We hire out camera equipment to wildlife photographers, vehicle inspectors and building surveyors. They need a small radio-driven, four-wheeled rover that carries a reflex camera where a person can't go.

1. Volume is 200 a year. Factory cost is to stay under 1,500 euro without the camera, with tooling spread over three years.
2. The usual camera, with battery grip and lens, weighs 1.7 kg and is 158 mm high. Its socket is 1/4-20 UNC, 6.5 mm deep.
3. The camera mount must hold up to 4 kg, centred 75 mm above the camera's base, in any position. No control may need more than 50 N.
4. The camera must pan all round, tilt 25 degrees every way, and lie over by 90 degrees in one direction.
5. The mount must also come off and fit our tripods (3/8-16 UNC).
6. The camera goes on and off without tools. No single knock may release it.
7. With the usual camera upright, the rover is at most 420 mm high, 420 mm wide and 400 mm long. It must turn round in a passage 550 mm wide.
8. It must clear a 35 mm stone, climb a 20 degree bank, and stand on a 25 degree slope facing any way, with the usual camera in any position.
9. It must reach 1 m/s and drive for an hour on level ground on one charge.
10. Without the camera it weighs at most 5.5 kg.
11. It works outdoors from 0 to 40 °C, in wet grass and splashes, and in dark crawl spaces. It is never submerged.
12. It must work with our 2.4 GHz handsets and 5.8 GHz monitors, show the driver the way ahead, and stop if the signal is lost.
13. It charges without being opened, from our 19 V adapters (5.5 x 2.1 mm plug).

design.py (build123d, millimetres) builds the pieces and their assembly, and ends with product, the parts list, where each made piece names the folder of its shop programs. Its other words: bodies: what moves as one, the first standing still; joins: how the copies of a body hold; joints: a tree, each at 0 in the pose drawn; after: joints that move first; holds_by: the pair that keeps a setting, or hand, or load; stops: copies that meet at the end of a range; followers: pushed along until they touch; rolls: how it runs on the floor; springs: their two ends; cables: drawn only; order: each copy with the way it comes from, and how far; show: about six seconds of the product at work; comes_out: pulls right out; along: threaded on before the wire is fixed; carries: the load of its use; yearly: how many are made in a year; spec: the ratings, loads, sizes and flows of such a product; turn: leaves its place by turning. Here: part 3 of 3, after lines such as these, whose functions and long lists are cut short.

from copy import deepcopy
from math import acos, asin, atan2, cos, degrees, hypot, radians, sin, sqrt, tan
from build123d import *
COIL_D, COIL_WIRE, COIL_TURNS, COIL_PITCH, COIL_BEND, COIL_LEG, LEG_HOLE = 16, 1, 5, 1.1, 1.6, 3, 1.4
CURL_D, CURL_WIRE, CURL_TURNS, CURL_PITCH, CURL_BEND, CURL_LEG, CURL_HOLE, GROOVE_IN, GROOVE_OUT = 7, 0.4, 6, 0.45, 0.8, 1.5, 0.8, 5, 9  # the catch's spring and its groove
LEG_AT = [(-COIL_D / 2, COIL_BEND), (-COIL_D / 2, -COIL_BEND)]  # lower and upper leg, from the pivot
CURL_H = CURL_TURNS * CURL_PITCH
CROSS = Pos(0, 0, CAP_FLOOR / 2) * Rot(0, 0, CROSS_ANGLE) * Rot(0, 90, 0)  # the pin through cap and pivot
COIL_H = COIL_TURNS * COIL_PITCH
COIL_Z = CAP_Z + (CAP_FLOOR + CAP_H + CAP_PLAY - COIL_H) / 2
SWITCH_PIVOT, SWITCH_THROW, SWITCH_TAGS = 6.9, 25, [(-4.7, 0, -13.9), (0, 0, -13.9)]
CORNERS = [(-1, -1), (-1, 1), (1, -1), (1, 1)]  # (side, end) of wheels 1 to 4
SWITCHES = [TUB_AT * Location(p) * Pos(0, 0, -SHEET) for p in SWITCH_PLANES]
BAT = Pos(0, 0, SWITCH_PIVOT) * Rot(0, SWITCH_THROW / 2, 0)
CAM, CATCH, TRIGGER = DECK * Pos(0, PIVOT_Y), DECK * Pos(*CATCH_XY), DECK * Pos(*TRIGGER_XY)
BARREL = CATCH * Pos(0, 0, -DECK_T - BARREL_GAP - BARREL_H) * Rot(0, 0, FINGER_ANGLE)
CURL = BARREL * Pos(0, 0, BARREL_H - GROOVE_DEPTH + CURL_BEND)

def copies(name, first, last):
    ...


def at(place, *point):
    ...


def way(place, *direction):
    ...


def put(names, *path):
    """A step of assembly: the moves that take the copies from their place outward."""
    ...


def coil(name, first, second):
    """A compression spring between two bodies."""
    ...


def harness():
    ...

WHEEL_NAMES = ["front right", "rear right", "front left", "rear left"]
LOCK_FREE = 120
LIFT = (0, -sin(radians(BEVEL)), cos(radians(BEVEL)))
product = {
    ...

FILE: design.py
    "springs": [{"copy": "Cam spring-1", "from": ["cam", at(CAM, *LEG_AT[0], COIL_Z - COIL_BEND - COIL_LEG)], "to": ["ball", at(CAM, *LEG_AT[1], COIL_Z + COIL_H + COIL_BEND + COIL_LEG)]},
                coil("Drag spring", "drag wedge", "drag"), coil("Lever spring", "lever", "lock"), coil("Trigger spring", "ball", "trigger"),
                {"copy": "Catch spring-1", "from": ["catch", at(CURL, -CURL_D / 2, CURL_BEND, -CURL_BEND - CURL_LEG)], "to": ["ball", at(CURL, -CURL_D / 2, -CURL_BEND, CURL_H + CURL_BEND + CURL_LEG)]}],
    "rolls": {"along": [0, -1, 0], "wheels": [[name, f"Tyre-{n}"] for n, name in enumerate(WHEEL_NAMES, 1)]},
    "cables": harness(),
    "order": [
        put("Tub-1"),
        put(copies("Standoff", 1, 4) + copies("Clinch nut", 7, 8), (0, 0, -20)),

        put(copies("Lid spacer", 1, 3), (0, 0, -5), (0, 30, 0), (0, 0, 30)),
        put(copies("Lid spacer", 4, 6), (0, 0, -5), (0, -30, 0), (0, 0, 30)),

        {"group": "bracket", "steps": [put("Bracket-1"), put(copies("Bracket nut", 1, 4), (0, 30, 0)), put("Camera tape-1", (0, 30, 0)), put("Driving camera-1", (0, 30, 0))]},
        put("@bracket", (0, 40, 0), (0, 0, 70)),

        {"group": "bezel", "steps": [put("Bezel-1"), put("Window-1", (0, 20, 0)), put("O-ring-1", (0, 20, 0))]},
        put("@bezel", (0, -30, 0)),
        put(copies("Bezel screw", 1, 4), (0, -30, 0)),
        put(copies("Lamp holder", 1, 2), (0, -30, 0)),
        put(copies("Lamp nut", 1, 2), (0, 40, 0), (0, 0, 60)),
        put(copies("LED", 1, 2), (0, 40, 0), (0, 0, 60)),
        put(["Charge socket-1", "Lamp holder-3"], (0, 30, 0)),
        put(["Socket nut-1", "Lamp nut-3"], (0, -40, 0), (0, 0, 40)),
        put("LED-3", (0, -40, 0), (0, 0, 40)),
        *[step for n, s in enumerate(SWITCHES, 1) for step in (
            put([f"Switch-{n}", f"Switch lever-{n}"], way(s, 0, 0, -9.5), way(s * BAT, 0, 0, -20), (0, -30, 0), (0, 0, 70)),
            put(f"Switch nut-{n}", way(s, 0, 0, 7.5), way(s * BAT, 0, 0, 30)))],
        *[step for n, s in ((1, -1), (2, 1)) for step in (
            {"group": f"side {n}", "steps": [
                put(f"Rail-{n}"),
                put(copies("Lid spacer", 4 + 3 * n, 6 + 3 * n), (0, 0, -5), (-30 * s, 0, 0)),
                put(copies("Clinch nut", 3 * n - 2, 3 * n), (0, 0, 5), (-30 * s, 0, 0)),
                *[put(f"Wall nut-{k}", (0, -30 * e, 0)) for k, e in ((2 * n - 1, -1), (2 * n, 1))],
                *[put([f"Gearbox-{k}", f"Motor-{k}", f"Motor shaft-{k}"], (-70 * s, 0, 0)) for k in (2 * n - 1, 2 * n)],
                *[step for k in (2 * n - 1, 2 * n) for step in (
                    {"group": f"hub {k}", "steps": [put(f"Hub-{k}"), put(f"Set screw-{k}", (0, 0, 20)),
                                                    put([f"Bearing inner ring-{k}", f"Bearing outer ring-{k}"], (60 * s, 0, 0)), put(f"Axle tube-{k}", (60 * s, 0, 0))]},
                    put(f"@hub {k}", (30 * s, 0, 0)))],
                put(copies("Motor screw", 8 * n - 7, 8 * n), (50 * s, 0, 0))]},
            put(f"@side {n}", (120 * s, 0, 0)))],
        put(copies("Floor screw", 1, 6), (0, 0, -20)),
        put(["Wall screw-1", "Wall screw-3"], (0, -30, 0)),
        put(["Wall screw-2", "Wall screw-4"], (0, 30, 0)),
        put("Antenna socket-1", (0, -13, 0), (0, -5, 6), (12, -30, 0), (0, 0, 40)),
        put("Antenna nut-1", (0, 20, 0)),
        put("Antenna-1", (0, 20, 0)),
        put(["Control board-1", "Battery-1", "Radio tape-1", "Radio tape-2", "Diplexer-1"], (0, 0, 80)),
        put(["Receiver-1", "Video transmitter-1", *copies("Board screw", 1, 4)], (0, 0, 80)),
        {"group": "strap", "steps": [put("Strap-1"), put("Cushion-1", (0, 0, -40))]},
        put("@strap", (0, 0, 80)),
        put(copies("Floor screw", 7, 8), (0, 0, 80)),
        put("Gasket-1", (0, 0, 90)),
        {"group": "lid", "steps": [put("Lid-1"), put("Backing plate-1", (0, 0, -20)), put("Lock washer-1", (0, 0, -20)), put("Riser-1", (0, 0, 30)), put("Head bolt-1", (0, 0, -40))]},
        put("@lid", (0, 0, 100)),
        put(copies("Lid screw", 1, 12), (0, 0, 90)),
        *[step for n, (s, _) in enumerate(CORNERS, 1) for step in (
            {"group": f"wheel {n}", "steps": [put(f"Tyre-{n}"), put(f"Tyre foam-{n}", (80 * s, 0, 0)), put(f"Rim-{n}", (80 * s, 0, 0))]},
            put(f"@wheel {n}", (100 * s, 0, 0)),
            put(f"Wheel washer-{n}", (50 * s, 0, 0)),
            put(f"Wheel screw-{n}", (50 * s, 0, 0)))],
        {"group": "cam", "steps": [put("Cam lever-1"), put(["Pin-1", "Pin-2", "Cam pivot-1"], (0, 0, -30))]},
        {"group": "plate", "steps": [put("Plate-1"), put("Camera screw-1", (0, 0, -30)), put("Screw clip-1", (-40, 0, 0)), put("Pad-1", (0, 0, 20))]},
        {"group": "barrel", "steps": [put("Catch barrel-1"), put("Catch finger-1", way(BARREL, 30, 0, 0)), put("Catch spring-1", (0, 0, 20))]},
        {"group": "release", "steps": [
            put("Platform-1"), put(["Pin-3", "Catch-1"], (0, 0, 30)), put("@barrel", (0, 0, -30)),
            put("Trigger-1", (0, 0, -30)), put("Trigger spring-1", (0, 0, -30)), put("Trigger well-1", (0, 0, -30))]},
        {"group": "lock", "steps": [put("Clamp screw-1"), put("Lock lever-1", (-40, 0, 0)), put("Lever spring-1", (-40, 0, 0)), put("Lever button-1", (-40, 0, 0))]},
        {"group": "drag", "steps": [put("Drag screw-1"), put("Drag knob-1", (30, 0, 0)), put("Drag spring-1", (-30, 0, 0))]},
        {"group": "head", "steps": [
            put("Housing-1"), put("Ball-1", (0, 0, -80)), put("@release", (0, 0, 30)), put("Stem screw-1", (0, 0, 30)),
            put("Cup-1", (0, 0, -50)), put(["Wedge-1", "Wedge-2", "Cup spring-1"], (0, 0, -40)), put("@lock", (-30, 0, 0)), put("@drag", (30, 0, 0)), put("Base-1", (0, 0, -20)),
            put("@plate", [30 * v for v in LIFT]), put("@cam", (0, 0, 50)), put("Cam spring-1", (0, 0, -70)), put("Spring cap-1", (0, 0, -70)),
            put("Cap pin-1", way(CROSS, 0, 0, 40))]},
        put("@head", (0, 0, 80)),
        put(["Camera body-1", "Camera lens-1", "Camera glass-1", "Strap ring-1"], (0, 0, 30)),
    ],
    "show": [
        {"move": {"lock": LOCK_FREE}, "seconds": 0.5}, {"move": {"ball.turn": 40, "ball.lean": -12}, "seconds": 1},
        {"move": {"ball.turn": 0, "ball.lean": 0}, "seconds": 1}, {"move": {"lock": 0}, "seconds": 0.5},
        {"move": {"main switch": -SWITCH_THROW, "light switch": -SWITCH_THROW}, "seconds": 0.3}, {"light": True, "seconds": 0.3}, {"move": {"roll": 450}, "seconds": 2.5},
    ],
    "carries": [{"on": ["Plate-1"], "newtons": 40}],
    # Level driving takes 0.6 A a motor and 2.6 A in all: an hour and a half on four fifths of the pack
    "spec": {"volts": 11.1, "run_hours": 1, "mates": [["Camera screw-1", "1/4-20"]], "loads": [{"joint": "lock", "newtons": 50}]},
}
